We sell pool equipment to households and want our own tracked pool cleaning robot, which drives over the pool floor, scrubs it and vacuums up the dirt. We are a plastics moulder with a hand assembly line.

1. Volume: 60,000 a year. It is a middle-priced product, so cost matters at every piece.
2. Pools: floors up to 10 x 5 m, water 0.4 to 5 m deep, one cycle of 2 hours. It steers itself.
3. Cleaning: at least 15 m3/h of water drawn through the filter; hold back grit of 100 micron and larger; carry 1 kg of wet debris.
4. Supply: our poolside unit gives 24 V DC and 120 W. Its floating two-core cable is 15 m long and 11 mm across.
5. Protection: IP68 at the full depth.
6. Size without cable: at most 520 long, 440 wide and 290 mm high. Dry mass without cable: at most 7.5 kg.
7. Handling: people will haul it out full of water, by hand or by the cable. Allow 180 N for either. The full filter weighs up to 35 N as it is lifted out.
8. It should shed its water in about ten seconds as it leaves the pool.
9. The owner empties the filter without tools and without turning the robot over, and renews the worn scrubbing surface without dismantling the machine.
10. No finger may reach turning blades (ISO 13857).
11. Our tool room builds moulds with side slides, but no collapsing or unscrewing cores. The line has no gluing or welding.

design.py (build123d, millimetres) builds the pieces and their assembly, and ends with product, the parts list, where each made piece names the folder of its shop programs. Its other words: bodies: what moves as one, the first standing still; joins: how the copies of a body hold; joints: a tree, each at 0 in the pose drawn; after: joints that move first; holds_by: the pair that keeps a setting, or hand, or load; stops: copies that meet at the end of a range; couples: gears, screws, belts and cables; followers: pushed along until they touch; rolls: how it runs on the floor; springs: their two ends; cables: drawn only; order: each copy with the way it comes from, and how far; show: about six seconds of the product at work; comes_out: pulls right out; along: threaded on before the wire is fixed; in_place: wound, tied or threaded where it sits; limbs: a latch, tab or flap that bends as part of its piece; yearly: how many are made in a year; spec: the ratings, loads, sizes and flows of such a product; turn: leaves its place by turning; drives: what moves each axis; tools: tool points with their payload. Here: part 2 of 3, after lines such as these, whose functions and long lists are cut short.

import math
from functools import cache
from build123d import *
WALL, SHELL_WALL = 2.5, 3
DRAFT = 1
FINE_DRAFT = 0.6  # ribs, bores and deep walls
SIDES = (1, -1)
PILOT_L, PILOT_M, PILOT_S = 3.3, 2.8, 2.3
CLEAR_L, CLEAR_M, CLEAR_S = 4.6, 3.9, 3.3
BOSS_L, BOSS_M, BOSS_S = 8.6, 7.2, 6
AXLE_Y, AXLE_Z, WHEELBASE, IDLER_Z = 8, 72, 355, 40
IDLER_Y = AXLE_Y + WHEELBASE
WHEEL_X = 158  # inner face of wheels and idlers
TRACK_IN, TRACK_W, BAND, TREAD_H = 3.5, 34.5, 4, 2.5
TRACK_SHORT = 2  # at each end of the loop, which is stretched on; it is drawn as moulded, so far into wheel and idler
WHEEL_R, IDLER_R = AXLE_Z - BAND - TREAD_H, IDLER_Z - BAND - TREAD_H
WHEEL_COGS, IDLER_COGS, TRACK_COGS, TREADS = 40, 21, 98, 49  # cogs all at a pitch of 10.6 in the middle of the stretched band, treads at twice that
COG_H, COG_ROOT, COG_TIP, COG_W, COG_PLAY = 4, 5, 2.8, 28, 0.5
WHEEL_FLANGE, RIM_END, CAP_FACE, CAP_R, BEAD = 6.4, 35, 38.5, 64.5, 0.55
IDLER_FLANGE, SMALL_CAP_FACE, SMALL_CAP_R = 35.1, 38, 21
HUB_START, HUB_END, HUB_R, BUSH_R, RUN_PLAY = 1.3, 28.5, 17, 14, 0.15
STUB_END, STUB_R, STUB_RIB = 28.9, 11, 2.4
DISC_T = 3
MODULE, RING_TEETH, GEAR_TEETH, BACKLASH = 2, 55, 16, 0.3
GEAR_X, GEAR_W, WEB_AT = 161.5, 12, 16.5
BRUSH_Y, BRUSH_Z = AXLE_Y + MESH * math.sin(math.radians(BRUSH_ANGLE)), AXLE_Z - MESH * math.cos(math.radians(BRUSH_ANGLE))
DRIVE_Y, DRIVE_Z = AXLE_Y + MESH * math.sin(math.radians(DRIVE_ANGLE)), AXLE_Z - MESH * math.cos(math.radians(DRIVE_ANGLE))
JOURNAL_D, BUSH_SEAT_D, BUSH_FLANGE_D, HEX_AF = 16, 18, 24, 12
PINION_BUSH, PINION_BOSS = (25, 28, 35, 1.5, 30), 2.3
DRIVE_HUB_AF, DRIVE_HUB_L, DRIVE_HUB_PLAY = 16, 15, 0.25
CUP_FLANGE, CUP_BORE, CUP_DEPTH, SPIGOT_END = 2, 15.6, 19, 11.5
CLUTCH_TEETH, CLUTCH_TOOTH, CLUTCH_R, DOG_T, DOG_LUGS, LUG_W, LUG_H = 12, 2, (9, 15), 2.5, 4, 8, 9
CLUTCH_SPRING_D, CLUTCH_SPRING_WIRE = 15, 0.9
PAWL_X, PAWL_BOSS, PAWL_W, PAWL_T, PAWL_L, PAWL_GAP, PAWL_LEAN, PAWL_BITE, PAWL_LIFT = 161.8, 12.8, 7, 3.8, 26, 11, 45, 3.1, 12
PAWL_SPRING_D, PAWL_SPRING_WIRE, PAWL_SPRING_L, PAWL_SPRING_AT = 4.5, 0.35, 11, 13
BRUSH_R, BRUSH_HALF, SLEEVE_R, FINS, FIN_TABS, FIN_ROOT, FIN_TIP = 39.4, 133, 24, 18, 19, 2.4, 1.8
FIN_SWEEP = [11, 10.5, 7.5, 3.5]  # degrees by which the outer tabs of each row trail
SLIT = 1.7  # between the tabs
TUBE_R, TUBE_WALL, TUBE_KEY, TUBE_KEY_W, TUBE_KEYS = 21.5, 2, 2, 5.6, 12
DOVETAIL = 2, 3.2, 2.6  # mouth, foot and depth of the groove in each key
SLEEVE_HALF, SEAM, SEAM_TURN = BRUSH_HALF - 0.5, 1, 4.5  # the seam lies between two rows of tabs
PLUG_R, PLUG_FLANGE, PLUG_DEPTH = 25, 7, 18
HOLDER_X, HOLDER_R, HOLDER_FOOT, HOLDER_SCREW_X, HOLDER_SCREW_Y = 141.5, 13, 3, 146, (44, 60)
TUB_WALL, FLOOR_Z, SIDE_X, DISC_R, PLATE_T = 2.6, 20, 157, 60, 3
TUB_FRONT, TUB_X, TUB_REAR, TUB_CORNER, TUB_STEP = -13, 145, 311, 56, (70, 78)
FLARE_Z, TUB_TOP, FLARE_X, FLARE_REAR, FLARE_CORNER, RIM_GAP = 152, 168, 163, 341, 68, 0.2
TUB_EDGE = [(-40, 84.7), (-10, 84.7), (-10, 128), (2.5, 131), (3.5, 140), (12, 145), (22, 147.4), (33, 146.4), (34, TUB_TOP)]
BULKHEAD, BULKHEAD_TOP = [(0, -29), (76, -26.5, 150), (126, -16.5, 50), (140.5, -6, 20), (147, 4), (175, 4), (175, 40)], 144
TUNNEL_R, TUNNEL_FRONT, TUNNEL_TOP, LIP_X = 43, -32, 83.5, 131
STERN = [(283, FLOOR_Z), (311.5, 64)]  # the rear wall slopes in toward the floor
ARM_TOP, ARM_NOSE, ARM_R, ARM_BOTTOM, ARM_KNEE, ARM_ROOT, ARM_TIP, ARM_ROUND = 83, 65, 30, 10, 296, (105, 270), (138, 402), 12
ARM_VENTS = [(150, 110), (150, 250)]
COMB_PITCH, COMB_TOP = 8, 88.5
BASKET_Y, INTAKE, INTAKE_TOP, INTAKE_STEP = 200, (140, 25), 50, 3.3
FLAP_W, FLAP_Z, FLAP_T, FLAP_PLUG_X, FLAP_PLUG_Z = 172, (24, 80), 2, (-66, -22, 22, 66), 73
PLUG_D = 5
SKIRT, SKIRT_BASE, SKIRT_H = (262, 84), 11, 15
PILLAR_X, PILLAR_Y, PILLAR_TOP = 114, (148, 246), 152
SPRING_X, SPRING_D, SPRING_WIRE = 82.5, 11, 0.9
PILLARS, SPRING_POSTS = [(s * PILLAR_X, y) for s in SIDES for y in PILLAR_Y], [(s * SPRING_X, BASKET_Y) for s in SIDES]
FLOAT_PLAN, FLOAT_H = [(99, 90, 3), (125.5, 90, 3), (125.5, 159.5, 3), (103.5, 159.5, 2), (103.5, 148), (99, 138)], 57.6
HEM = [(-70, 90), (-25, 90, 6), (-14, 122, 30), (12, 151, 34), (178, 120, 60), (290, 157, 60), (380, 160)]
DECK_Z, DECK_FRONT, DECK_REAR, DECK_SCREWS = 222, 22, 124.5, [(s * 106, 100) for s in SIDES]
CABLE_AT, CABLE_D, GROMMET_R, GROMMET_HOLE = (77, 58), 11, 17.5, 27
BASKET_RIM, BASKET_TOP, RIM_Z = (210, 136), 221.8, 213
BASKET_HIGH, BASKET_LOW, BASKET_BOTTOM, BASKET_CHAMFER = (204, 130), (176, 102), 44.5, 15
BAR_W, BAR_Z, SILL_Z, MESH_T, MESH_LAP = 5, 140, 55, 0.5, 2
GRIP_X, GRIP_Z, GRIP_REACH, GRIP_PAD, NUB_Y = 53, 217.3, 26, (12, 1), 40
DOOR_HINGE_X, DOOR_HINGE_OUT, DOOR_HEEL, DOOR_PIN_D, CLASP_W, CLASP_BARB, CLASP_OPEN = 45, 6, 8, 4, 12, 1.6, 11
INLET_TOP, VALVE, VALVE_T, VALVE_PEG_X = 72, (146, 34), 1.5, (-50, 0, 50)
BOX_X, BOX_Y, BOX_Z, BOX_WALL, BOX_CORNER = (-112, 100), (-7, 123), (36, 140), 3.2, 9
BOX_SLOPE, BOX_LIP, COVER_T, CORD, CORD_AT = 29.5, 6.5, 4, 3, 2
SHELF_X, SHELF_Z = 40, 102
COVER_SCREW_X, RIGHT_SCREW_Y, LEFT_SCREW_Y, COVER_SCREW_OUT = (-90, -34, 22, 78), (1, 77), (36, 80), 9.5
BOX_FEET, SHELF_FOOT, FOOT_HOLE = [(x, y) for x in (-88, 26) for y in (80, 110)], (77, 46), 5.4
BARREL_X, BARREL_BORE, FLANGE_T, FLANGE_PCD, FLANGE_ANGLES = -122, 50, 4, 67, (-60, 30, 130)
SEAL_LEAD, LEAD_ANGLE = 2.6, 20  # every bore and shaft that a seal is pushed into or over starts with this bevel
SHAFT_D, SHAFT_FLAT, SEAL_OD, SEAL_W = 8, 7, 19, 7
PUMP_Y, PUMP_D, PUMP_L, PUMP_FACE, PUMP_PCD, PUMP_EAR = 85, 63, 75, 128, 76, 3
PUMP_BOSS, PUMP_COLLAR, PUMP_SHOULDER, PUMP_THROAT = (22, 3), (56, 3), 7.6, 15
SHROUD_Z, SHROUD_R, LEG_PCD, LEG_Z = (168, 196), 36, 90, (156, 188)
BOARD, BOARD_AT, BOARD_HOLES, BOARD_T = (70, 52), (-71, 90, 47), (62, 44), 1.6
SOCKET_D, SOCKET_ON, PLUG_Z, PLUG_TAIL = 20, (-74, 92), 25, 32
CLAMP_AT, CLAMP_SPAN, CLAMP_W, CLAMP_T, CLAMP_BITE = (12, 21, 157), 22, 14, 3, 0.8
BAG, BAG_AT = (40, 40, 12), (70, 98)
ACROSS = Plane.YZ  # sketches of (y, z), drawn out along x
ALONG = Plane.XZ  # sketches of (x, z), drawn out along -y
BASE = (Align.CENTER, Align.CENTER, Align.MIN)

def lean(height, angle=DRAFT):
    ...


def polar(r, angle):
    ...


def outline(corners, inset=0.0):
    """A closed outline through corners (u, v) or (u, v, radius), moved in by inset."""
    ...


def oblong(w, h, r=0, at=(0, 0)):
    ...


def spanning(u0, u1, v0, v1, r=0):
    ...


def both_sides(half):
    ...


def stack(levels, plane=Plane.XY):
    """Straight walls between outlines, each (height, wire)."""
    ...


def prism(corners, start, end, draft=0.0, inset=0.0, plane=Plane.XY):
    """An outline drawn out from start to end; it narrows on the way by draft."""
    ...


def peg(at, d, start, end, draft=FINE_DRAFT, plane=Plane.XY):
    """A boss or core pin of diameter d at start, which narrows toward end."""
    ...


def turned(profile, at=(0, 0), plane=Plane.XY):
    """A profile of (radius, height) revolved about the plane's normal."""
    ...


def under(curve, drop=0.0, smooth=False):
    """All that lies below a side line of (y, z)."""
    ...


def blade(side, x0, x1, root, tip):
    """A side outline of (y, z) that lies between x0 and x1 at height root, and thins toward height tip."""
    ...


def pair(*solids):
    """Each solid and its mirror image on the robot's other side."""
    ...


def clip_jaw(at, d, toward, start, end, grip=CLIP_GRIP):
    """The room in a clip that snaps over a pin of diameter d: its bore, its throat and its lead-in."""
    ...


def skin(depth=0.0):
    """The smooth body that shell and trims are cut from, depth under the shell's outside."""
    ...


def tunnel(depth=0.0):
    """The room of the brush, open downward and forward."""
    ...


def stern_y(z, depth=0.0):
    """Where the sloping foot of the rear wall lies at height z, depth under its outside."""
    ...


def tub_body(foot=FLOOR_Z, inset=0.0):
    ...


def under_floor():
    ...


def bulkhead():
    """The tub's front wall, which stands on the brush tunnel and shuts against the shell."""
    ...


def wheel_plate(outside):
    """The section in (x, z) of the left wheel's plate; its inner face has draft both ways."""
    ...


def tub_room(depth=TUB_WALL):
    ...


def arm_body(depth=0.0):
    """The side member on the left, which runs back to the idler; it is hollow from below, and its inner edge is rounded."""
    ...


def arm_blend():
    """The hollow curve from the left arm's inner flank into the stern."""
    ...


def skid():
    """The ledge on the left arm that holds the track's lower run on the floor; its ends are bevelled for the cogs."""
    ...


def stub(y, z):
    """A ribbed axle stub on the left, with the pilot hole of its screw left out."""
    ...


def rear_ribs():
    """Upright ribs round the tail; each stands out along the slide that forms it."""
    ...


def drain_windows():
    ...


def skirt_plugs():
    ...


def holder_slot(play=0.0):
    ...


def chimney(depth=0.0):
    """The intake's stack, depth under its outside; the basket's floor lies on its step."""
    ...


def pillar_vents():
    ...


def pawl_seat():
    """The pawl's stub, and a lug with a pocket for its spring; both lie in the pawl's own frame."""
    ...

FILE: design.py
def make_chassis():
    floor, post = FLOOR_Z + TUB_WALL, SPRING_D / 2 - SPRING_WIRE + 0.04
    feet = [(at, floor) for at in BOX_FEET] + [(SHELF_FOOT, SHELF_SEAT)]
    holder_screws = [(s * HOLDER_SCREW_X, y) for s in SIDES for y in HOLDER_SCREW_Y]
    comb = [(k - 16) * COMB_PITCH for k in range(33)]
    with BuildPart() as chassis:
        add(tub_body() & under([*TUB_EDGE, (400, TUB_TOP)]))
        add(prism(spanning(TUNNEL_FRONT, TUB_FRONT + 1, 70, BRUSH_Z + TUNNEL_R + TUB_WALL), -LIP_X, LIP_X, plane=ACROSS))
        add(prism(both_sides(BULKHEAD), 70, BRUSH_Z + TUNNEL_R + TUB_WALL) & prism(spanning(-SIDE_X, SIDE_X, -50, TUB_FRONT + 1), 60, 90))
        add(prism(tunnel(), -200, 200, plane=ACROSS), mode=Mode.SUBTRACT)
        add(pair(arm_body(), arm_blend()))
        add(pair(arm_body(TUB_WALL) - tub_body(4, 0.02)), mode=Mode.SUBTRACT)
        add(under_floor(), mode=Mode.SUBTRACT)
        add(tub_room(), mode=Mode.SUBTRACT)
        # the rim follows the inside of the shell, so that the pump draws through the intake
        add(bulkhead())
        add(prism(oblong(400, 800), 100, 180) - under(HEM, RIM_GAP) - skin(SHELL_WALL + RIM_GAP), mode=Mode.SUBTRACT)
        # round plates behind the front wheels
        cheek = peg((AXLE_Y, AXLE_Z), 2 * DISC_R, 150, 160, 0, ACROSS) + prism(spanning(AXLE_Y, TUB_STEP[0] + 1, ARM_BOTTOM, AXLE_Z), 150, 160, plane=ACROSS)
        add(pair(prism(wheel_plate(SIDE_X), -80, 80, plane=ALONG) & cheek))
        add(pair(prism(holder_slot(0.2), 150, 160, plane=ACROSS)), mode=Mode.SUBTRACT)
        add(pair(skid()))
        add(rear_ribs() + [prism(oblong(2, 10, at=(x, TUNNEL_FRONT + 5.5)), TUNNEL_TOP, COMB_TOP, 2) for x in comb])
        # axle stubs, the bearing of the drive pinion and the seat of the pawl
        add(pair(*stub(AXLE_Y, AXLE_Z), *stub(IDLER_Y, IDLER_Z)) + [peg((DRIVE_Y, DRIVE_Z), PINION_BUSH[2], -SIDE_X + 1, -SIDE_X - PINION_BOSS, DRAFT, ACROSS)])
        add([solid.moved(PAWL_AT) for solid in pawl_seat()])
        add(pair(*[peg(at, PILOT_L + 0.1, WHEEL_X + STUB_END + 1, SIDE_X + 1, 0.2, ACROSS) for at in ((AXLE_Y, AXLE_Z), (IDLER_Y, IDLER_Z))]), mode=Mode.SUBTRACT)
        add([peg((DRIVE_Y, DRIVE_Z), PINION_BUSH[1], -150, -165, 0, ACROSS), peg((0, 0), PILOT_M, PAWL_W + 1, -5.6, 0).moved(PAWL_AT)], mode=Mode.SUBTRACT)
        # intake with its chimney, pillars for the shell and the motor unit, spring posts and bosses
        add([*chimney(), peg(SHELF_FOOT, 17.4, FLOOR_Z + 1, SHELF_SEAT + 3)])
        add([peg(at, 20, FLOOR_Z + 1, PILLAR_TOP) for at in PILLARS] + [peg(at, BOSS_M, FLOOR_Z + 1, floor + 11) for at in holder_screws])
        add([turned([(0, FLOOR_Z + 1), (post, FLOOR_Z + 1), (post, floor + 3), (post - 0.8, floor + 7), (0, floor + 7)], at) for at in SPRING_POSTS])
        add([peg(at, BOSS_L + 5.4, FLOOR_Z + 1, floor + 3, DRAFT) for at in BOX_FEET])
        add([*chimney(2.2), peg(SHELF_FOOT, 12.4, FLOOR_Z - 1, SHELF_SEAT - TUB_WALL)] + [peg(at, 15.2, FLOOR_Z - 1, PILLAR_TOP - 3) for at in PILLARS], mode=Mode.SUBTRACT)
        add([peg(at, BOSS_L, PILLAR_TOP - 2, PILLAR_TOP - 14) for at in PILLARS])
        add([peg(at, PILOT_L, PILLAR_TOP + 1, PILLAR_TOP - 15, 0) for at in PILLARS] + [peg(at, PILOT_M, FLOOR_Z - 1, floor + 12, 0) for at in holder_screws], mode=Mode.SUBTRACT)
        add([peg(at, 5, FLOOR_Z - 1, floor + 5, 2) for at in SPRING_POSTS] + [peg(at, PLUG_D, FLOOR_Z - 1, floor + 1, 0) for at in skirt_plugs()], mode=Mode.SUBTRACT)
        # the motor unit's feet have room to shift until the pinion's bush has centred it
        add([room for at, z in feet for room in (peg(at, BOSS_L + 1.4, z, z + 4, -5), peg(at, FOOT_HOLE, z - TUB_WALL - 1, z + 1, 0))], mode=Mode.SUBTRACT)
        add(drain_windows() + pillar_vents() + pair(*[peg(at, 4, ARM_TOP - 6, ARM_TOP + 2, 0) for at in ARM_VENTS]), mode=Mode.SUBTRACT)  # the vents let the air out of pillars and arms
    return chassis.part


def pull_plug(grip):
    """A rubber plug that is pulled through a wall of that thickness, along z from 0."""
    r = PLUG_D / 2
    return turned([(0, -0.5), (r, -0.5), (r, grip), (r + 0.7, grip), (r - 0.9, grip + 3.5), (0, grip + 3.5)])


def flap_side(out):
    """The side line of the drain flap, out from the tub's wall."""
    foot, knee, top = FLAP_Z[0], STERN[1][1], FLAP_Z[1]
    return [(stern_y(foot) + out * 1.2, foot), (STERN[1][0] + out, knee), (STERN[1][0] + lean(top - knee, FINE_DRAFT) + out, top)]


def make_drain_flap():
    half, (foot, top), knee = FLAP_W / 2, FLAP_Z, STERN[1][1]
    layer = lambda inner, outer: prism([*flap_side(inner), *flap_side(outer)[::-1]], -half - 1, half + 1, plane=ACROSS)
    face = lambda corners: prism(corners, -270, -330, plane=ALONG)
    with BuildPart() as flap:
        add(layer(0, FLAP_T) & face(both_sides([(half - 3, foot, 3), (half, top, 3)])))
        add(layer(1, FLAP_T + 2.5) & face(spanning(-half + 1, half - 1, knee + 1, top - 0.5, 2)))
        add([layer(FLAP_T + 1, FLAP_T + 3) & face(oblong(34, 2.6, 1.2, (s * 50, top - 10))) for s in SIDES], mode=Mode.SUBTRACT)
        add([layer(1, FLAP_T + 1) & face(spanning(k * 4.4 - 1.1, k * 4.4 + 1.1, foot + 1, foot + 15 - k * k / 40)) for k in range(-17, 18)])
        add([pull_plug(TUB_WALL + 0.05).moved(Pos(x, TUB_REAR + lean(FLAP_PLUG_Z - FLOOR_Z, FINE_DRAFT), FLAP_PLUG_Z) * Rot(90, 0, 0)) for x in FLAP_PLUG_X])
    return flap.part


def make_skirt():
    w, h = SKIRT
    with BuildPart() as skirt:
        add(prism(oblong(w, h, 6), 0, -SKIRT_H, DRAFT))
        add(prism(oblong(w, h, 6), -2, -SKIRT_H - 1, -DRAFT, 2.2), mode=Mode.SUBTRACT)
        add(prism(oblong(w, h, 6), 1, -3, inset=SKIRT_BASE), mode=Mode.SUBTRACT)
        add([prism(oblong(1.5, h + 2, at=(k * 28, 0)), -4, -SKIRT_H - 1, -DRAFT) for k in range(-4, 5)], mode=Mode.SUBTRACT)
        add([pull_plug(TUB_WALL).moved(Pos(x, y - BASKET_Y)) for x, y in skirt_plugs()])
    return skirt.part


def make_float():
    """It is pushed onto a front well of the shell and the deck screw's boss, over the robot's centre of weight in water."""
    with BuildPart() as block:
        add(prism(FLOAT_PLAN, -FLOAT_H / 2, FLOAT_H / 2, FINE_DRAFT))
        add([peg(at, d, -FLOAT_H / 2 - 1, FLOAT_H / 2 + 1, -FINE_DRAFT) for at, d in ((PILLARS[0], 13.8), (DECK_SCREWS[0], BOSS_M))], mode=Mode.SUBTRACT)
    return block.part


# ---------------------------------------------------------------- tracks, wheels and gears

TRACK_SPAN, WHEEL_PITCH_R, IDLER_PITCH_R = WHEELBASE - 2 * TRACK_SHORT, WHEEL_R + BAND / 2, IDLER_R + BAND / 2
TRACK_SLOPE = math.degrees(math.atan2(AXLE_Z - IDLER_Z, TRACK_SPAN))
TRACK_RUNS = [TRACK_SPAN, math.radians(180 - 2 * TRACK_SLOPE) * IDLER_PITCH_R, TRACK_SPAN, math.radians(180 + 2 * TRACK_SLOPE) * WHEEL_PITCH_R]
COG_PITCH = sum(TRACK_RUNS) / TRACK_COGS
FIRST_COG = -math.pi / 2 * WHEEL_PITCH_R % COG_PITCH  # one cog lies at the very front


def along_track(run):
    """Place on the band's inside; its y points into the loop. The run is measured in the band's middle, from the foot of the front wheel toward the tail."""
    bottom, tail, top, _ = TRACK_RUNS
    if run < bottom:
        return Pos(AXLE_Y + TRACK_SHORT + run, BAND + TREAD_H)
    if run < bottom + tail + top:
        wrap = min(run - bottom, tail)
        return Pos(IDLER_Y - TRACK_SHORT, IDLER_Z) * Rot(Z=math.degrees(wrap / IDLER_PITCH_R)) * Pos(run - bottom - wrap, -IDLER_R)
    return Pos(AXLE_Y + TRACK_SHORT, AXLE_Z) * Rot(Z=180 - 2 * TRACK_SLOPE + math.degrees((run - bottom - tail - top) / WHEEL_PITCH_R)) * Pos(0, -WHEEL_R)


def track_loop(out):
    marks = [sum(TRACK_RUNS[:k]) for k in range(5)]
    spot = lambda run: (along_track(run) * Pos(0, -out)).position
    return Wire([Edge.make_three_point_arc(spot(a), spot((a + b) / 2), spot(b)) if k % 2 else Edge.make_line(spot(a), spot(b)) for k, (a, b) in enumerate(zip(marks, marks[1:]))])


def make_track():
    """Drawn in (y, z) of the robot; its width lies along z, about 0."""
    cog = both_sides([(COG_ROOT / 2 + 0.27, -1), (COG_TIP / 2, COG_H)])
    tread = both_sides([(4, -BAND + 1.5), (1.5, -BAND - TREAD_H)])
    gusset = both_sides([(10, -BAND + 1.6), (2.5, -BAND - TREAD_H + 0.5)])
    treads = [along_track(FIRST_COG + k * COG_PITCH * TRACK_COGS / TREADS) for k in range(TREADS)]
    with BuildPart() as track:
        with BuildSketch():
            add(Face(track_loop(BAND), [track_loop(0)]))
        extrude(amount=TRACK_W / 2, both=True)
        add([prism(cog, -COG_W / 2, COG_W / 2).moved(along_track(FIRST_COG + k * COG_PITCH)) for k in range(TRACK_COGS)]
            + [prism(tread, -TRACK_W / 2 + 1.5, TRACK_W / 2 - 1.5).moved(place) for place in treads]
            + [prism(gusset, s * (TRACK_W / 2 - 3), s * (TRACK_W / 2 - 0.3)).moved(place) for place in treads for s in SIDES])
    return track.part


def cogged(r, count, thin=0.0):
    """The outline of a rim with a groove for each cog of the track; one lies on its x axis."""
    r, edges = r - thin, []
    mouth, root = COG_ROOT / 2 + COG_PLAY + thin, COG_TIP / 2 + COG_PLAY + thin / 2
    for k in range(count):
        turn = lambda p, ahead=0: Vector(*p).rotate(Axis.Z, (k + ahead) * 360 / count)
        lip = math.sqrt(r * r - mouth * mouth)
        groove = [turn(p) for p in ((lip, -mouth), (r - COG_H - 0.3, -root), (r - COG_H - 0.3, root), (lip, mouth))]
        edges += [*map(Edge.make_line, groove, groove[1:]), Edge.make_three_point_arc(groove[-1], turn((r, 0), 0.5), turn((lip, -mouth), 1))]
    return Wire(edges)


def gear_outline(teeth, inner, outer, thin):
    """Involute teeth of 20 degrees between two radii, each flank thinned by thin; a tooth lies on the x axis."""
    pitch, pressure = MODULE * teeth / 2, math.radians(20)
    base = pitch * math.cos(pressure)
    inner, outer, edges = inner - thin / 2, outer - thin / 2, []

    def half(r):
        rolled = math.acos(min(base / r, 1))
        return math.degrees(math.pi / 2 / teeth - thin / pitch + math.tan(pressure) - pressure - math.tan(rolled) + rolled)

    start = max(inner, base)
    radii = (start, (start + outer) / 2, outer)
    for k in range(teeth):
        mid, step = k * 360 / teeth, 360 / teeth
        up, down = [[polar(r, mid + s * half(r)) for r in radii] for s in (-1, 1)]
        edges += [Edge.make_three_point_arc(*up), Edge.make_three_point_arc(up[-1], polar(outer, mid), down[-1]), Edge.make_three_point_arc(*down[::-1])]
        feet = polar(inner, mid + half(start)), polar(inner, mid + step - half(start))
        edges.append(Edge.make_three_point_arc(feet[0], polar(inner, mid + step / 2), feet[1]))
        if start > inner:
            edges += [Edge.make_line(down[0], feet[0]), Edge.make_line(feet[1], polar(start, mid + step - half(start)))]
    return Wire(edges)


def gear_blank(start, end):
    """The teeth of pinion and brush gear, with draft toward end."""
    pitch = MODULE * GEAR_TEETH / 2
    return stack([(z, gear_outline(GEAR_TEETH, pitch - 1.25 * MODULE, pitch + MODULE, BACKLASH / 4 + thin)) for z, thin in ((start, 0), (end, lean(end - start, 1.1)))])


def hub_bore():
    return peg((0, 0), 2 * (BUSH_R + RUN_PLAY), 0, HUB_END + 1)


def make_wheel():
    pitch, inner = MODULE * RING_TEETH / 2, WHEEL_R - COG_H - 3.4
    web, flange = (WEB_AT, WEB_AT + 3), WHEEL_FLANGE
    with BuildPart() as wheel:
        add(stack([(flange, cogged(WHEEL_R, WHEEL_COGS)), (RIM_END, cogged(WHEEL_R, WHEEL_COGS, lean(RIM_END, FINE_DRAFT)))]))
        add(turned([(0, 0), (DISC_R + 0.4, 0), (DISC_R + 0.6, TRACK_IN), (WHEEL_R - 0.1, TRACK_IN + 0.2), (WHEEL_R - 0.1, flange), (0, flange)]))
        add(turned([(0, web[1]), (inner - 0.3, web[1]), (inner - 0.1, RIM_END - 3.2), (inner - 0.1 - BEAD, RIM_END - 2.8), (inner - 0.1 - BEAD, RIM_END - 1.5), (inner + 0.4, RIM_END), (inner + 0.4, 40), (0, 40)]), mode=Mode.SUBTRACT)
        # ring gear
        add(stack([(z, gear_outline(RING_TEETH, pitch - 0.75 * MODULE, pitch + 1.25 * MODULE, -BACKLASH / 4 - wide)) for z, wide in ((-1, lean(WEB_AT + 1, 1.1)), (WEB_AT, 0))]), mode=Mode.SUBTRACT)
        add(peg((0, 0), 2 * pitch + 2.5 * MODULE + 0.7, -1, GEAR_X - WHEEL_X - 0.2, DRAFT), mode=Mode.SUBTRACT)  # passes the pinion's bush
        add(turned([(0, HUB_START), (HUB_R - 0.2, HUB_START), (HUB_R + 0.1, web[0] + 1), (HUB_R - 0.3, HUB_END), (0, HUB_END)]))
        window = [(*polar(25, -24), 3), (*polar(52, -27), 4), (*polar(52, 0), 40), (*polar(52, 27), 4), (*polar(25, 24), 3)]
        add([prism(window, web[0] - 1, web[1] + 1, inset=1).moved(Rot(Z=45 + 90 * k)) for k in range(4)], mode=Mode.SUBTRACT)
        add([prism(spanning(HUB_R - 1, inner + 0.5, -0.9, 0.9), web[1] - 1, HUB_END - 3, DRAFT).moved(Rot(Z=90 * k)) for k in range(4)])
        # each tooth is cored out from both sides
        add([peg(polar(WHEEL_R - 3.8, (k + 0.5) * 360 / WHEEL_COGS), 2.8, *ends) for k in range(WHEEL_COGS) for ends in ((-1, WEB_AT + 1), (RIM_END + 1, WEB_AT + 3))], mode=Mode.SUBTRACT)
        add(hub_bore(), mode=Mode.SUBTRACT)
    return wheel.part


def cap_profile(r, seat, face, rim):
    """A disc with a skirt whose bead snaps in behind radius seat, below height rim."""
    return [(0, face), (r, face, 1.2), (r, face - 2.2), (seat - 0.05, face - 2.2), (seat - 0.05, rim - 3.2), (seat + BEAD - 0.05, rim - 3.5), (seat + BEAD - 0.05, rim - 4.2), (seat - 0.5, rim - 6), (seat - 1.5, rim - 6), (seat - 1.7, face - 2), (0, face - 2)]


def ring_groove(r, face):
    return turned([(r - 0.9, face + 0.1), (r - 0.3, face - 0.4), (r + 0.3, face - 0.4), (r + 0.9, face + 0.1)])


def make_wheel_cap():
    seat = WHEEL_R - COG_H - 3.5 - BEAD
    with BuildPart() as cap:
        add(turned(cap_profile(CAP_R, seat, CAP_FACE, RIM_END)))
        add(turned([(seat - 1, RIM_END), (seat + 1.2, RIM_END), (CAP_R - 0.2, RIM_END + 0.3), (CAP_R - 0.05, CAP_FACE - 2.1), (seat - 1, CAP_FACE - 2.1)]))
        add([peg((0, 0), 7, CAP_FACE + 0.2, CAP_FACE - 0.5, 70), ring_groove(CAP_R - 3.5, CAP_FACE)], mode=Mode.SUBTRACT)  # dimple and ring
    return cap.part


def make_idler():
    inner, well, cap, face = IDLER_R - COG_H - 2.4, SMALL_CAP_R + 0.3, SMALL_CAP_FACE, CAP_FACE
    seat = well - 1.6
    with BuildPart() as idler:
        add(stack([(IDLER_FLANGE, cogged(IDLER_R, IDLER_COGS)), (TRACK_IN, cogged(IDLER_R, IDLER_COGS, lean(IDLER_FLANGE, 0.55)))]))
        add([turned([(0, IDLER_FLANGE), (IDLER_R + 0.02, IDLER_FLANGE), (IDLER_R + 0.02, face, 1.2), (0, face)]), peg((0, 0), 2 * HUB_R + 2, HUB_START, TRACK_IN + 1, 0)])
        add(turned([(0, -1), (inner + 0.1, -1), (inner - 0.3, face - 2.4), (seat + 3.4, face - 2.4), (seat + 2.8, HUB_END - 2.6), (HUB_R, HUB_END - 2.6), (HUB_R - 0.3, HUB_START), (0, HUB_START)]), mode=Mode.SUBTRACT)
        add(turned([(0, HUB_END), (seat + BEAD - 0.1, HUB_END), (seat + BEAD, cap - 6.2), (seat, cap - 5.8), (seat, cap - 2.8), (well, cap - 2.2), (well + 0.1, 45), (0, 45)]), mode=Mode.SUBTRACT)
        add(hub_bore(), mode=Mode.SUBTRACT)
    return idler.part


def make_idler_cap():
    with BuildPart() as cap:
        add(turned(cap_profile(SMALL_CAP_R, SMALL_CAP_R - 1.3, SMALL_CAP_FACE, SMALL_CAP_FACE - 3)))
        add(prism(oblong(3, 6, at=(SMALL_CAP_R + 0.3, 0)), SMALL_CAP_FACE - 2.3, CAP_FACE), mode=Mode.SUBTRACT)  # pry slot
        add(ring_groove(SMALL_CAP_R - 3, SMALL_CAP_FACE), mode=Mode.SUBTRACT)
    return cap.part


def make_wheel_bush():
    low = SIDE_X - WHEEL_X
    with BuildPart() as bush:
        add([peg((0, 0), 2 * BUSH_R, 0, STUB_END), peg((0, 0), 2 * HUB_R, low, HUB_START - 0.3, 0)])
        add(peg((0, 0), 2 * STUB_R - 1, low - 1, STUB_END + 1), mode=Mode.SUBTRACT)
        add([prism(oblong(2 * STUB_R + 0.3, STUB_RIB + 0.3), low - 1, STUB_END + 1, 0.55).moved(Rot(Z=a)) for a in (0, 90)], mode=Mode.SUBTRACT)  # grooves for the stub's ribs
    return bush.part


def make_wheel_disc():
    with BuildPart() as disc:
        Cylinder(HUB_R, DISC_T, align=BASE)
        chamfer(disc.edges().group_by(Axis.Z)[-1], 0.6)
        with PolarLocations(7.6, 4, 45):
            Cylinder(1.6, 2.5, align=(Align.CENTER, Align.CENTER, Align.MAX))  # keys between the stub's ribs
        Hole(CLEAR_L / 2)
    return disc.part


def shaft_section(play=0.0):
    """The outline of a motor shaft with its flat toward +x."""
    r, flat = SHAFT_D / 2 + play, SHAFT_FLAT - SHAFT_D / 2 + play
    half = math.sqrt(r * r - flat * flat)
    return Wire([Edge.make_three_point_arc((flat, half), (-r, 0), (flat, -half)), Edge.make_line((flat, -half), (flat, half))])


def shaft_bore(depth):
    """A bore with draft that slips over the flatted shaft and bottoms on its end."""
    return stack([(-1, shaft_section(lean(depth - 1.8, 0.55) + 0.02)), (depth - 2.8, shaft_section(0.02)), (depth, shaft_section(0.02))])


PINION_X = -BARREL_X + FLANGE_T + SEAL_W + 2.5


def hexagon(across, r=0):
    return [(*polar(across / math.sqrt(3), 60 * k), r) for k in range(6)]


def make_drive_hub():
    """It takes the torque off the shaft's flat, and floats in the pinion's socket as a coupling."""
    plan, bevel = hexagon(DRIVE_HUB_AF, 1.2), 0.5
    with BuildPart() as hub:
        add([prism(plan, bevel, DRIVE_HUB_L - bevel), prism(plan, bevel, 0, 45, 0.2), prism(plan, DRIVE_HUB_L - bevel, DRIVE_HUB_L, 45, 0.2)])
        with BuildSketch():
            add(Face(shaft_section(0.03)))
        extrude(amount=DRIVE_HUB_L, mode=Mode.SUBTRACT)
    return hub.part


def make_pinion():
    """It runs in its own bush, shut in between that and the wheel; its origin is the inner end of its journal."""
    teeth, socket, journal = GEAR_X - PINION_X, DRIVE_HUB_L + 0.8, PINION_BUSH[0] / 2 - 0.08
    with BuildPart() as pinion:
        add([turned([(0, 0), (journal - 0.8, 0), (journal - lean(teeth, 0.52), 1), (journal, teeth), (0, teeth)]), gear_blank(teeth, teeth + GEAR_W + 0.5)])
        add(peg((0, 0), 25, teeth + GEAR_W, WHEEL_X + WEB_AT - 0.4 - PINION_X, DRAFT))  # thrust collar against the wheel's web
        add(turned([(0, socket + 2.5), (9.3, socket + 2.5), (9.5, teeth + 2.8), (10.2, teeth + 2.8), (10.5, 50), (0, 50)]), mode=Mode.SUBTRACT)
        add(prism(hexagon(DRIVE_HUB_AF + 2 * DRIVE_HUB_PLAY, 1), socket, -1, -0.55), mode=Mode.SUBTRACT)
    return pinion.part


def make_pawl():
    """The ring gear lifts it going forward, and butts on its tip in reverse. Its origin is its pivot, x points along it, y toward the wheel's hub."""
    half, middle = PAWL_T / 2, PAWL_W / 2
    arm = [(0, -half), (PAWL_L, -half, 0.5), (PAWL_L - PAWL_T * math.tan(math.radians(PAWL_LEAN - 20)), half, 1), (0, half)]
    with BuildPart() as pawl:
        add([solid for end in (0, PAWL_W) for solid in (prism(arm, middle, end, FINE_DRAFT), peg((0, 0), PAWL_BOSS, middle, end))])
        add(peg((PAWL_SPRING_AT, middle), 3.4, 0.5 - half, -half - 5, 3, ALONG))  # carries the spring
        add(peg((0, 0), BOSS_M + 0.35, -1, PAWL_W + 1), mode=Mode.SUBTRACT)
    return pawl.part


def make_brush_gear():
    with BuildPart() as gear:
        add(gear_blank(0, GEAR_W))
        add(prism(hexagon(HEX_AF + 0.15), -1, GEAR_W - 6, FINE_DRAFT, -0.02), mode=Mode.SUBTRACT)
        add([peg((0, 0), 20, GEAR_W - 3.5, GEAR_W + 1, -2), turned([(9, -1), (11.2, -1), (11, GEAR_W - 6), (9.2, GEAR_W - 6)])], mode=Mode.SUBTRACT)
        Hole(CLEAR_M / 2)
    return gear.part


# ---------------------------------------------------------------- brush


def dovetail(play=0.0):
    """The groove in a key of the tube, along +x; less play, the bead of the sleeve that fits it."""
    mouth, foot, depth = DOVETAIL
    half = [(TUBE_R + 0.6, mouth / 2 - play), (TUBE_R - 1, mouth / 2 - play), (TUBE_R - 1.6, foot / 2 - play), (TUBE_R - depth + play, foot / 2 - play)]
    return [*half, *[(u, -v) for u, v in half[::-1]]]


def make_brush_sleeve():
    """A mat that is wrapped round the tube; a bead along each edge snaps into a groove, so it is changed with the brush in place. Its seam lies on +x."""
    # it is moulded curled, not flat
    pitch = (2 * SLEEVE_HALF + SLIT) / FIN_TABS
    fin = both_sides([(FIN_ROOT / 2, SLEEVE_R - 0.5), (FIN_TIP / 2, BRUSH_R - 0.02)])
    sweep = [*FIN_SWEEP, *[0] * (FIN_TABS - 2 * len(FIN_SWEEP)), *FIN_SWEEP[::-1]]
    tab = prism(fin, 0, pitch - SLIT)
    with BuildPart() as sleeve:
        with BuildSketch():
            Circle(SLEEVE_R)
            Circle(TUBE_R, mode=Mode.SUBTRACT)
            add([Face(outline(dovetail(0.05))).moved(Rot(Z=s * 180 / TUBE_KEYS)) for s in SIDES])
        extrude(amount=SLEEVE_HALF, both=True)
        add([tab.moved(Pos(0, 0, k * pitch - SLEEVE_HALF) * Rot(Z=row * 360 / FINS - 90 - SEAM_TURN - trail)) for row in range(FINS) for k, trail in enumerate(sweep)])
        add(prism(spanning(TUBE_R - 1, SLEEVE_R + 0.2, -SEAM / 2, SEAM / 2), -BRUSH_HALF, BRUSH_HALF), mode=Mode.SUBTRACT)
    return sleeve.part


def tube_key():
    bore = TUBE_R - TUBE_WALL
    return spanning(bore - TUBE_KEY, bore + 0.5, -TUBE_KEY_W / 2, TUBE_KEY_W / 2)


def make_brush_tube():
    with BuildPart() as tube:
        with BuildSketch():
            Circle(TUBE_R)
            Circle(TUBE_R - TUBE_WALL, mode=Mode.SUBTRACT)
            add([Face(outline(tube_key())).moved(Rot(Z=k * 360 / TUBE_KEYS)) for k in range(TUBE_KEYS)])  # keys that carry the torque
            add([Face(outline(dovetail())).moved(Rot(Z=k * 360 / TUBE_KEYS)) for k in range(TUBE_KEYS)], mode=Mode.SUBTRACT)
        extrude(amount=BRUSH_HALF, both=True)
    return tube.part


PLUG_COLLAR = HOLDER_X - 1.3 - BRUSH_HALF
DOG_Z = CLUTCH_TOOTH - CUP_DEPTH
CLUTCH_SPRING_Z = DOG_Z + DOG_T, PLUG_COLLAR - 2.8


def plug_head(web=0.0):
    """Flange, journal and hexagon of both brush plugs; the tube ends at z = 0, and the flange's web starts at web."""
    journal, seat = GEAR_X - BRUSH_HALF, CLUTCH_SPRING_Z[1]
    head = turned([(PLUG_R, 0), (PLUG_R - 0.1, PLUG_FLANGE, 0.6), (PLUG_R - 2.4, PLUG_FLANGE), (PLUG_R - 2.6, web + 2.8), (11, web + 2.8), (10.9, PLUG_COLLAR), (JOURNAL_D / 2 - 0.08, PLUG_COLLAR),
                   (JOURNAL_D / 2 - 0.3, journal), (0, journal), (0, journal - 3), (4.8, journal - 3), (5, seat), (8, seat), (8.1, 0)])
    head += prism(hexagon(HEX_AF), journal - 1, journal + GEAR_W - 6, FINE_DRAFT, -0.01)
    return head - peg((0, 0), PILOT_M, journal - 6, journal + GEAR_W, 0) - peg((0, 0), 2 * TUBE_R + 1.4, -1, web, DRAFT)


def key_slots():
    return [prism(tube_key(), 0, -CUP_DEPTH - 4, -FINE_DRAFT, -0.15).moved(Rot(Z=k * 360 / TUBE_KEYS)) for k in range(TUBE_KEYS)]


def make_brush_plug():
    """The right plug, keyed into the tube; the holders shut both plugs in."""
    bore = TUBE_R - TUBE_WALL - 0.1
    with BuildPart() as plug:
        add([plug_head(), turned([(bore - 0.3, -PLUG_DEPTH), (bore, 0), (bore - 3.6, 0), (bore - 3.4, -PLUG_DEPTH)])])
        add(key_slots(), mode=Mode.SUBTRACT)
        with Locations((0, 0, 3)), PolarLocations(13.4, 3):
            Hole(1.8, 3.1)  # lets the tube flood
    return plug.part


def saw_teeth():
    """A ring of teeth on z = 0; the steep face of each looks the way that the brush turns going forward."""
    step = 360 / CLUTCH_TEETH
    section = lambda angle, high: outline(spanning(*CLUTCH_R, -0.5, high)).moved(Rot(Z=angle) * ALONG.location)
    ramp = Solid.make_loft([section(2 - step + k * (step - 4) / 3, CLUTCH_TOOTH * k / 3) for k in range(4)] + [section(0, CLUTCH_TOOTH)], ruled=True)
    return [ramp.moved(Rot(Z=k * step)) for k in range(CLUTCH_TEETH)]


def make_clutch_cup():
    """Keyed into the tube's left end, which lies at z = 0; the teeth on its floor drive the dog."""
    bore, floor = TUBE_R - TUBE_WALL - 0.1, -CUP_DEPTH - WALL
    with BuildPart() as cup:
        add(turned([(6, floor), (bore - 0.8, floor), (bore - 0.25, floor + 1), (bore, 0), (TUBE_R, 0), (TUBE_R, CUP_FLANGE), (CUP_BORE + lean(CUP_FLANGE, 0.55), CUP_FLANGE),
                    (CUP_BORE - lean(CUP_DEPTH, 0.55), -CUP_DEPTH), (6, -CUP_DEPTH)]))
        add(key_slots(), mode=Mode.SUBTRACT)
        add([tooth.moved(Pos(0, 0, -CUP_DEPTH)) for tooth in saw_teeth()])
    return cup.part


def dog_lugs(start, end, play=0.0):
    """The dog's lugs, or with play their slots in the plug."""
    return [prism(spanning(CUP_BORE - 3.3 - 4 * play, CUP_BORE - 0.9 + 8 * play, -LUG_W / 2 - play, LUG_W / 2 + play), start, end, FINE_DRAFT).moved(Rot(Z=k * 360 / DOG_LUGS)) for k in range(DOG_LUGS)]

def make_clutch_dog():
    """It slides in the slots of the ratchet plug; its origin is the cup's."""
    top, guide = DOG_Z + DOG_T, CLUTCH_SPRING_D / 2 - CLUTCH_SPRING_WIRE - 0.3
    with BuildPart() as dog:
        add(turned([(4, DOG_Z), (CLUTCH_R[1] + 0.2, DOG_Z), (CLUTCH_R[1] + 0.2, top), (guide, top), (guide - 0.3, top + 3), (4.1, top + 3)]))
        add([tooth.moved(Pos(0, 0, DOG_Z) * Rot(180, 0, 0)) for tooth in saw_teeth()])
        add([lug & peg((0, 0), 2 * CLUTCH_R[1], top - 1, top + LUG_H) for lug in dog_lugs(top - 1, top + LUG_H)])
    return dog.part


def make_ratchet_plug():
    """The left plug: its spigot is a bearing in the clutch cup, and takes the torque from the dog's lugs."""
    web, r = CUP_FLANGE + 0.3, CUP_BORE - 0.15
    with BuildPart() as plug:
        add([plug_head(web), turned([(r + lean(web, 0.55), web), (r - lean(SPIGOT_END, 0.55), -SPIGOT_END), (r - 3, -SPIGOT_END), (r - 3.2, web)])])
        add(dog_lugs(-SPIGOT_END - 1, DOG_Z + DOG_T + LUG_H + 3.5, 0.2), mode=Mode.SUBTRACT)
    return plug.part


@cache
def make_left_holder():
    inner, foot = SIDE_X - PLATE_T + 0.3, FLOOR_Z - HOLDER_FOOT
    reach, back = HOLDER_SCREW_Y[1] + 6, BRUSH_Y + TUNNEL_R - 0.5
    web = [(BRUSH_Y - 9, BRUSH_Z - 4), (BRUSH_Y - 4, foot), (back, foot), (back, BRUSH_Z - 8), (BRUSH_Y + 6, BRUSH_Z + 9)]
    with BuildPart() as holder:
        add(prism(holder_slot(), inner, inner + 2, plane=ACROSS) & prism(spanning(-60, 20, foot, 70), 150, 160, plane=ACROSS))
        add([peg((BRUSH_Y, BRUSH_Z), BUSH_FLANGE_D, inner + 0.1, HOLDER_X, DRAFT, ACROSS), prism(web, inner - 2.5, inner, plane=ACROSS)])
        add(prism(spanning(BRUSH_Y, reach, foot, FLOOR_Z), inner, HOLDER_X - 1, 0.55, 0, ACROSS))
        add(peg((BRUSH_Y, BRUSH_Z), BUSH_SEAT_D, HOLDER_X - 1, SIDE_X + 1, 0, ACROSS), mode=Mode.SUBTRACT)  # H7 seat of the bush
        add([peg((HOLDER_SCREW_X, y), CLEAR_M, foot - 1, FLOOR_Z + 1, 0) for y in HOLDER_SCREW_Y], mode=Mode.SUBTRACT)
    return holder.part


def make_right_holder():
    with BuildPart() as holder:
        add(make_left_holder().mirror(ACROSS))
    return holder.part


# ---------------------------------------------------------------- filter basket


def basket_corners(z, depth=0.0):
    """The eight corners of the basket's wall at height z, depth under its outside."""
    share = (z - BASKET_BOTTOM) / (RIM_Z - BASKET_BOTTOM)
    x, y = [(low + (high - low) * share) / 2 - depth for low, high in zip(BASKET_LOW, BASKET_HIGH)]
    cut = BASKET_CHAMFER - depth * (2 - math.sqrt(2))
    return both_sides([(x - cut, -y), (x, cut - y), (x, y - cut), (x - cut, y)])


def basket_face(k):
    """Face k of the eight: its inside as a plane (x level, y upward, z outward, origin at the foot's middle), and its two ends at a height, in that plane."""
    ends = lambda z: [Vector(*basket_corners(z, WALL)[(k + j) % 8], z) for j in (0, 1)]
    (a, b), (c, d) = ends(BASKET_BOTTOM), ends(RIM_Z)
    plane = Plane((a + b) / 2, x_dir=b - a, z_dir=(b - a).cross(c - a))
    return plane, lambda z: [plane.to_local_coords(p) for p in ends(z)]


def basket_panel(k, lap=0.0):
    """The outline of the screen in face k, grown by lap."""
    _, ends = basket_face(k)
    (a, b), (c, d) = ends(SILL_Z - lap), ends(RIM_Z - 1 + lap)
    post = BAR_W / 2 + 0.5 - lap
    return [(a.X + post, a.Y), (b.X - post, b.Y), (d.X - post, d.Y), (c.X + post, c.Y)]


def basket_way(k):
    """The way that the windows of face k open: sideways in the short faces, else to the front or the rear."""
    out = basket_face(k)[0].z_dir
    return Vector(math.copysign(1, out.X), 0) if k % 4 == 1 else Vector(0, math.copysign(1, out.Y))


def basket_windows(k):
    plane, ends = basket_face(k)
    columns, windows = (1, 1, 1, 3)[k % 4], []
    for low, high in ((SILL_Z, BAR_Z - BAR_W / 2), (BAR_Z + BAR_W / 2, RIM_Z - 1)):
        for j in range(columns):
            spot = lambda z, share, way: ((ends(z)[0].X * (1 - share) + ends(z)[1].X * share) + way * (BAR_W / 2 + 0.5), ends(z)[0].Y)
            a, b = j / columns, (j + 1) / columns
            face = Face(outline([spot(low, a, 1), spot(low, b, -1), spot(high, b, -1), spot(high, a, 1)])).moved(plane.offset(-0.2).location)
            windows.append(Solid.extrude(face, basket_way(k) * (WALL + 2)))
    return windows


def make_screen(k):
    with BuildPart() as screen:
        with BuildSketch():
            add(Face(outline(basket_panel(k, MESH_LAP))))
        extrude(amount=MESH_T)
    return screen.part


def make_long_screen():
    return make_screen(3)


def make_short_screen():
    return make_screen(1)


def make_corner_screen():
    return make_screen(0)


SPRING_Z = FLOOR_Z + TUB_WALL, BASKET_BOTTOM - WALL
DOOR_Y, DOOR_Z = BASKET_LOW[1] / 2 + DOOR_HINGE_OUT, BASKET_BOTTOM - WALL / 2


def make_basket():
    """Its origin lies on the floor under its middle."""
    rim = oblong(*BASKET_RIM, 22)
    with BuildPart() as basket:
        add([stack([(z, outline(basket_corners(z))) for z in (BASKET_BOTTOM, RIM_Z + 0.5)]), prism(rim, BASKET_TOP, RIM_Z, DRAFT)])
        add(pair(prism(oblong(GRIP_PAD[0], 2 * GRIP_PAD[1], at=(GRIP_X, -BASKET_RIM[1] / 2)), BASKET_TOP, RIM_Z, DRAFT)))  # pads under the grip's screws
        add(pair(*[peg((BASKET_RIM[0] / 2 - 0.9, s * NUB_Y), 3, BASKET_TOP, BASKET_TOP - 3, 10) for s in SIDES]))  # nubs that centre the rim
        add([stack([(z, outline(basket_corners(z, WALL))) for z in (BASKET_BOTTOM - 1, RIM_Z + 3.1)]), prism(rim, BASKET_TOP + 1, RIM_Z + 3, DRAFT, 2.6)], mode=Mode.SUBTRACT)
        add([window for k in range(8) for window in basket_windows(k)], mode=Mode.SUBTRACT)
        add([prism(basket_panel(k, MESH_LAP), -0.1, MESH_T, plane=basket_face(k)[0]) for k in range(8)], mode=Mode.SUBTRACT)
        # clips for the floor's hinge; they open to the rear, so the load can't pull it out
        lug = [(BASKET_LOW[1] / 2 - 1, SILL_Z - 2), (BASKET_LOW[1] / 2 - 1, BASKET_BOTTOM), (DOOR_Y - 5.3, BASKET_BOTTOM), (DOOR_Y - 5.2, DOOR_Z - 4.8), (DOOR_Y + 3.3, DOOR_Z - 4.8), (DOOR_Y + 3.4, DOOR_Z + 4.2)]
        add(pair(blade(lug, DOOR_HINGE_X - 1.6, DOOR_HINGE_X + 1.6, SILL_Z, DOOR_Z - 6)))
        add(pair(*clip_jaw((DOOR_Y, DOOR_Z), DOOR_PIN_D, (1, 0), DOOR_HINGE_X - 2, DOOR_HINGE_X + 2)), mode=Mode.SUBTRACT)
        add([peg((s * GRIP_X, GRIP_Z + 1.3), CLEAR_S, BASKET_RIM[1] / 2 - 3, BASKET_RIM[1] / 2 + 2, 0, ALONG) for s in SIDES], mode=Mode.SUBTRACT)
    return basket.part


def make_basket_grip():
    """A bow on the inside of the front rim; its origin lies on the rim between its screws."""
    bow = both_sides([(GRIP_X + 3.2, 0), (GRIP_X + 3.2, GRIP_REACH, 8)])
    with BuildPart() as grip:
        add([prism(bow, 0, 2.9, 3), prism(bow, 0, -2.5, 3)])
        add([prism(both_sides([(GRIP_X - 3.2, -1), (GRIP_X - 3.2, GRIP_REACH - 14, 4)]), 0, end, -3) for end in (3, -3)], mode=Mode.SUBTRACT)
        add(prism(spanning(-GRIP_X + 1, GRIP_X - 1, GRIP_REACH - 11.8, GRIP_REACH - 2.2, 3), -3, 0.7, 3), mode=Mode.SUBTRACT)
        add([peg((s * GRIP_X, 0), PILOT_S, 1, -10, 0, ALONG) for s in SIDES], mode=Mode.SUBTRACT)
    return grip.part


CLASP_Y = -basket_corners(SILL_Z + 6)[3][1] - 0.3
VALVE_PEG_Y = -INTAKE[1] / 2 + 0.5


def clasp_window():
    return spanning(-CLASP_W / 2 - 0.3, CLASP_W / 2 + 0.3, CLASP_Y - 0.2, CLASP_Y + 2.6)


def inlet_plan():
    return oblong(INTAKE[0] + 6.6, INTAKE[1] + 6.6, 6)


def make_basket_floor():
    low = BASKET_BOTTOM - WALL
    neck, sill = inlet_plan(), -basket_corners(SILL_Z)[3][1]
    clasp = [(CLASP_Y - 2.2, low), (CLASP_Y - 0.2, low), (CLASP_Y, SILL_Z + 0.3), (sill + CLASP_BARB, SILL_Z + 0.3), (sill + CLASP_BARB, SILL_Z + 1), (CLASP_Y - 0.2, SILL_Z + 6), (CLASP_Y - 1.8, SILL_Z + 6)]
    with BuildPart() as floor:
        add([prism(basket_corners(BASKET_BOTTOM), low, BASKET_BOTTOM), prism(spanning(-CLASP_W / 2 - 4, CLASP_W / 2 + 4, CLASP_Y - 2.2, -40), low, BASKET_BOTTOM)])
        add(pair(prism(spanning(DOOR_HINGE_X - 6, DOOR_HINGE_X + 6, 40, DOOR_Y + DOOR_HEEL), low, BASKET_BOTTOM)))
        add(pair(prism(spanning(DOOR_HINGE_X - 1.8, DOOR_HINGE_X + 1.8, DOOR_Y - 7.6, DOOR_Y + DOOR_HEEL + 1), low - 1, BASKET_BOTTOM + 1)) + [prism(clasp_window(), low - 1, BASKET_BOTTOM + 1)], mode=Mode.SUBTRACT)
        add(pair(peg((DOOR_Y, DOOR_Z), DOOR_PIN_D, DOOR_HINGE_X - 5, DOOR_HINGE_X + 5, 0, ACROSS)))
        add(blade(clasp, -CLASP_W / 2, CLASP_W / 2, low - 1, SILL_Z + 7))
        # inlet neck, which slips over the chimney of the chassis, shuts on its step and carries the valve flap
        add([prism(neck, BASKET_BOTTOM - 1, INLET_TOP, DRAFT, -2.2)] + [peg((s * SPRING_X, 0), 4, low + 1, low - 4, 3) for s in SIDES])
        add([prism(neck, low - 1, INLET_TOP - WALL, DRAFT), prism(spanning(-INTAKE[0] / 2 + 1, INTAKE[0] / 2 - 1, VALVE_PEG_Y + 4.5, INTAKE[1] / 2 + 1, 3), INLET_TOP - 4, INLET_TOP + 1)], mode=Mode.SUBTRACT)
        add([peg((x, VALVE_PEG_Y), PLUG_D, INLET_TOP - 4, INLET_TOP + 1, 0) for x in VALVE_PEG_X], mode=Mode.SUBTRACT)
    return floor.part


def make_valve_flap():
    """Its origin is the middle of the face that lies on the inlet; z points down."""
    with BuildPart() as flap:
        with BuildSketch():
            RectangleRounded(*VALVE, 5)
        extrude(amount=-VALVE_T)
        add([pull_plug(WALL).moved(Pos(x, VALVE_PEG_Y)) for x in VALVE_PEG_X])
    return flap.part


# ---------------------------------------------------------------- sealed motor unit

BOX_PLAN = spanning(*BOX_X, *BOX_Y, BOX_CORNER)
COVER_TOP = BOX_Z[1] + COVER_T
LONG_SCREWS = [(x, y) for x in COVER_SCREW_X for y in (BOX_Y[0] - COVER_SCREW_OUT, BOX_Y[1] + COVER_SCREW_OUT)]
RIGHT_SCREWS, LEFT_SCREWS = [(BOX_X[0] - COVER_SCREW_OUT, y) for y in RIGHT_SCREW_Y], [(BOX_X[1] + COVER_SCREW_OUT, y) for y in LEFT_SCREW_Y]
COVER_SCREWS, EAR_TIP = LONG_SCREWS + RIGHT_SCREWS + LEFT_SCREWS, BOX_X[1] + COVER_SCREW_OUT + BOSS_M / 2 + 0.5
FLANGE_SCREWS = [(DRIVE_Y + y, DRIVE_Z + z) for y, z in (polar(FLANGE_PCD / 2, a) for a in FLANGE_ANGLES)]
PUMP_SCREWS, SHROUD_SCREWS = [[(x, PUMP_Y + y) for x, y in (polar(pcd / 2, 45 + 90 * k) for k in range(4))] for pcd in (PUMP_PCD, LEG_PCD)]
BOARD_SCREWS = [(BOARD_AT[0] + x, BOARD_AT[1] + y) for x, y, _ in oblong(*BOARD_HOLES)]
CORD_SQUEEZED = CORD * 0.8
SPIGOT_D = BARREL_BORE - 2 * CORD_SQUEEZED
FOOT_H = BOX_Z[0] - FLOOR_Z - TUB_WALL
SHELF_SEAT = SHELF_Z - FOOT_H
CLAMP_SCREWS, CLAMP_SEAT = [(CLAMP_AT[0], CLAMP_AT[1] + s * CLAMP_SPAN / 2) for s in SIDES], CLAMP_AT[2] + CABLE_D / 2 + 0.5
LEAD_RISE = lean(SEAL_LEAD, LEAD_ANGLE)


def box_body(depth=0.0):
    """The tub of the motor unit; its front slopes to pass over the brush, and its left end is shallow, to hold little air."""
    n = Vector(DRIVE_Y - BRUSH_Y, DRIVE_Z - BRUSH_Z).normalized()
    on = Vector(DRIVE_Y, DRIVE_Z) - n * (BOX_SLOPE - depth)
    height = lambda y: on.Y - (y - on.X) * n.X / n.Y
    foot = on.X + (on.Y - BOX_Z[0] - depth) * n.Y / n.X
    side = [(-30, height(-30)), (foot, BOX_Z[0] + depth, 12 - depth), (150, BOX_Z[0] + depth), (150, 160), (-30, 160)]
    step = [(-130, 20), (SHELF_X - depth - lean(SHELF_Z - 20), 20), (SHELF_X - depth, SHELF_Z + depth, 2 + depth), (130, SHELF_Z + depth), (130, 160), (-130, 160)]
    return prism(BOX_PLAN, BOX_Z[1] + depth / 4, 20, FINE_DRAFT, depth) & prism(side, -130, 130, plane=ACROSS) & prism(step, -150, 50, plane=ALONG)


def cover_ears(start, end):
    wide, long, r = BOSS_M + 1, BOSS_M + 9, BOSS_M / 2
    ears = [oblong(wide, long, r, (x, y - math.copysign(4, y))) for x, y in LONG_SCREWS] + [oblong(long, wide, r, (x + 4, y)) for x, y in RIGHT_SCREWS]
    return [prism(ear, start, end, DRAFT) for ear in (*ears, spanning(EAR_TIP - long, EAR_TIP, LEFT_SCREW_Y[0] - wide / 2, LEFT_SCREW_Y[1] + wide / 2, r))]


def gussets(top):
    """A web from each boss of the cover's screws to the wall."""
    web = prism([(0, top), (COVER_SCREW_OUT + 2, top), (COVER_SCREW_OUT + 2, top - 22), (0, top - 9)], -2, 2, plane=ALONG) & prism(oblong(40, 2.4), top, top - 23, FINE_DRAFT)
    turns = [math.copysign(90, -y) for _, y in LONG_SCREWS] + [0] * len(RIGHT_SCREWS) + [180] * len(LEFT_SCREWS)
    return [web.moved(Pos(*at) * Rot(Z=turn)) for at, turn in zip(COVER_SCREWS, turns)]


def barrel_bore(length):
    """The bore for a flange and its O-ring, with a lead-in at its mouth on z = 0; past length it takes only the spigot."""
    r, neck = BARREL_BORE / 2 + 0.05, SPIGOT_D / 2 + 0.25
    return turned([(0, -1), (r + LEAD_RISE, -1), (r + LEAD_RISE, 0), (r, SEAL_LEAD), (r - lean(length - SEAL_LEAD, FINE_DRAFT), length), (neck, length), (neck - lean(5, FINE_DRAFT), length + 5), (0, length + 5)])


def make_motor_box():
    top, floor, shelf, drive = BOX_Z[1], BOX_Z[0] + BOX_WALL, SHELF_Z + BOX_WALL, (DRIVE_Y, DRIVE_Z)
    feet = [(at, BOX_Z[0]) for at in BOX_FEET] + [(SHELF_FOOT, SHELF_Z)]
    with BuildPart() as box:
        add([box_body(), stack([(top - drop, outline(BOX_PLAN, -out)) for drop, out in ((0, BOX_LIP), (5.3, BOX_LIP - 0.1), (5.7, -0.5))]), *cover_ears(top, top - 4), *gussets(top - 1)])
        add([peg(at, BOSS_M, top - 1, top - 12) for at in COVER_SCREWS] + [peg(at, BOSS_L + 0.2, z + 1, z - FOOT_H) for at, z in feet])
        add([peg(drive, BARREL_BORE + 6, BOX_X[0] + 2, BARREL_X, FINE_DRAFT, ACROSS)] + [peg(at, BOSS_M + 2, BOX_X[0] + 2, BARREL_X, FINE_DRAFT, ACROSS) for at in FLANGE_SCREWS])
        add(box_body(BOX_WALL), mode=Mode.SUBTRACT)
        add(prism(BOX_PLAN, top - CORD_SQUEEZED, top + 1, inset=-CORD_AT - 1.9) - prism(BOX_PLAN, top - 4, top + 2, inset=-CORD_AT + 1.9), mode=Mode.SUBTRACT)  # groove of the cover's O-ring
        add(barrel_bore(BOX_X[0] - BARREL_X).moved(Pos(0, *drive) * ACROSS.offset(BARREL_X).location), mode=Mode.SUBTRACT)
        add([peg(at, BOSS_S, floor - 1, BOARD_AT[2]) for at in BOARD_SCREWS])
        add(prism(oblong(BAG[0] + 4, BAG[1] + 4, 3, BAG_AT), shelf - 1, shelf + 14, DRAFT) - prism(oblong(BAG[0] + 0.6, BAG[1] + 0.6, 1.5, BAG_AT), shelf, shelf + 15, -DRAFT))  # pocket of the desiccant
        add([peg(at, PILOT_M, top + 1, top - 13, 0) for at in COVER_SCREWS] + [peg(at, PILOT_L, z - FOOT_H - 1, z + 0.6, 0) for at, z in feet], mode=Mode.SUBTRACT)
        add([peg(at, PILOT_M, BARREL_X - 1, BOX_X[0], 0, ACROSS) for at in FLANGE_SCREWS] + [peg(at, PILOT_S, BOARD_AT[2] + 1, floor - 0.8, 0) for at in BOARD_SCREWS], mode=Mode.SUBTRACT)
    return box.part


def make_motor_cover():
    low, pump, barrel = BOX_Z[1], (0, PUMP_Y), PUMP_FACE + PUMP_COLLAR[1]
    (x0, x1), (y0, y1) = [(a - CORD_AT, b + CORD_AT) for a, b in (BOX_X, BOX_Y)]
    with BuildPart() as cover:
        add([prism(BOX_PLAN, low, COVER_TOP, DRAFT, -BOX_LIP), *cover_ears(low, COVER_TOP)])
        add(prism(BOX_PLAN, low + 1, low - 3, 2, BOX_WALL + 0.3) - prism(BOX_PLAN, low + 2, low - 4, -2, BOX_WALL + 2.3))  # lip that centres it
        # a rib over the O-ring keeps it squeezed between the screws; more run across
        add(prism(BOX_PLAN, COVER_TOP - 1, COVER_TOP + 6, DRAFT, -CORD_AT - 1.5) - prism(BOX_PLAN, COVER_TOP - 2, COVER_TOP + 7, -DRAFT, -CORD_AT + 0.9))
        add([prism(spanning(x - 1.1, x + 1.1, y0, y1), COVER_TOP - 1, COVER_TOP + 5.7, DRAFT) for x in (-96, -52, 52)] + [prism(spanning(x0, x1, y - 1.1, y + 1.1), COVER_TOP - 1, COVER_TOP + 5.4, DRAFT) for _, y in CLAMP_SCREWS])
        add([peg(pump, PUMP_COLLAR[0] + 0.2, low + 1, barrel)] + [peg(at, BOSS_M, low + 1, PUMP_FACE) for at in PUMP_SCREWS] + [peg(at, BOSS_M + 0.4, COVER_TOP - 1, LEG_Z[0]) for at in SHROUD_SCREWS])
        add([prism(oblong(2.4, 24, at=(BAG_AT[0] + s * 9, BAG_AT[1])), low + 1, SHELF_Z + BOX_WALL + BAG[2] + 0.3, FINE_DRAFT) for s in SIDES])  # keep the desiccant in its pocket
        # bosses for the cable's clamp, and the ribs of its cradle
        add([peg(at, BOSS_L + 0.4, COVER_TOP - 1, CLAMP_SEAT) for at in CLAMP_SCREWS])
        add([prism(oblong(2.2, CLAMP_SPAN, at=(CLAMP_AT[0] + s * 7, CLAMP_AT[1])), COVER_TOP - 1, CLAMP_AT[2] - CABLE_D / 2 + CLAMP_BITE, DRAFT) for s in (-1, 0, 1)])
        add(barrel_bore(low - barrel).moved(Pos(*pump, barrel)), mode=Mode.SUBTRACT)
        add([peg(at, CLEAR_M, low - 1, COVER_TOP + 1, 0) for at in COVER_SCREWS] + [peg(SOCKET_ON, SOCKET_D + 0.3, low - 1, COVER_TOP + 1)], mode=Mode.SUBTRACT)
        add([peg(at, PILOT_M, PUMP_FACE - 1, low - 1, 0) for at in PUMP_SCREWS] + [peg(at, PILOT_M, LEG_Z[0] + 1, COVER_TOP + 0.5, 0) for at in SHROUD_SCREWS], mode=Mode.SUBTRACT)
        add([peg(at, PILOT_L + 0.2, CLAMP_SEAT + 1, COVER_TOP + 0.5, 0.55) for at in CLAMP_SCREWS], mode=Mode.SUBTRACT)
    return cover.part


def make_cable_clamp():
    """A ribbed bar whose two teeth press the cable between the ribs of the cradle; its origin lies on its seat, between the screws."""
    long = CLAMP_SPAN + 10
    with BuildPart() as clamp:
        add(prism(oblong(CLAMP_W, long, 2), 0, CLAMP_T + 4, DRAFT))
        add(prism(oblong(CLAMP_W - 4.4, long + 2), CLAMP_T, CLAMP_T + 5, -DRAFT), mode=Mode.SUBTRACT)
        add([prism(oblong(2.2, CABLE_D + 1, at=(s * 3.5, 0)), 0.5, CLAMP_AT[2] + CABLE_D / 2 - CLAMP_BITE - CLAMP_SEAT, 10) for s in SIDES])
        with Locations([(0, s * CLAMP_SPAN / 2, CLAMP_T) for s in SIDES]):
            Hole(CLEAR_L / 2)
    return clamp.part


def pump_flange_outside():
    """(radius, height) from the wet face down to the motor's."""
    top, spigot, pilot, (collar, thick) = COVER_TOP - PUMP_FACE, SPIGOT_D / 2, BARREL_BORE / 2 - 0.1, PUMP_COLLAR
    return [(spigot - 0.5, top), (spigot, top - 1.4), (spigot, PUMP_SHOULDER), (pilot - 0.3, PUMP_SHOULDER), (pilot, PUMP_SHOULDER - 0.3), (pilot, thick), (collar / 2, thick), (collar / 2, 0)]


def pump_flange_inside():
    """From the motor's face upward: the pilot for the motor's boss, which is H7 once anodised, the seat of the seal, and the throat that wets it."""
    pilot, step, seat = PUMP_BOSS[0] / 2 + 0.03, PUMP_BOSS[1] + 0.3, SEAL_OD / 2
    return [(pilot + 0.5, 0), (pilot, 0.5), (pilot, step), (seat + 0.4, step), (seat, step + 1.1), (seat, step + SEAL_W + 0.7), (PUMP_THROAT / 2, step + SEAL_W + 0.7)]


def make_pump_flange():
    """It centres the motor on its seal, and leads the motor's heat from its face to the water that the impeller draws; its origin is the motor's."""
    with BuildPart() as flange:
        with BuildSketch(ALONG):
            Polygon(*pump_flange_inside()[::-1], *pump_flange_outside()[::-1], (PUMP_THROAT / 2, COVER_TOP - PUMP_FACE), align=None)
        revolve(axis=Axis.Z)
    return flange.part
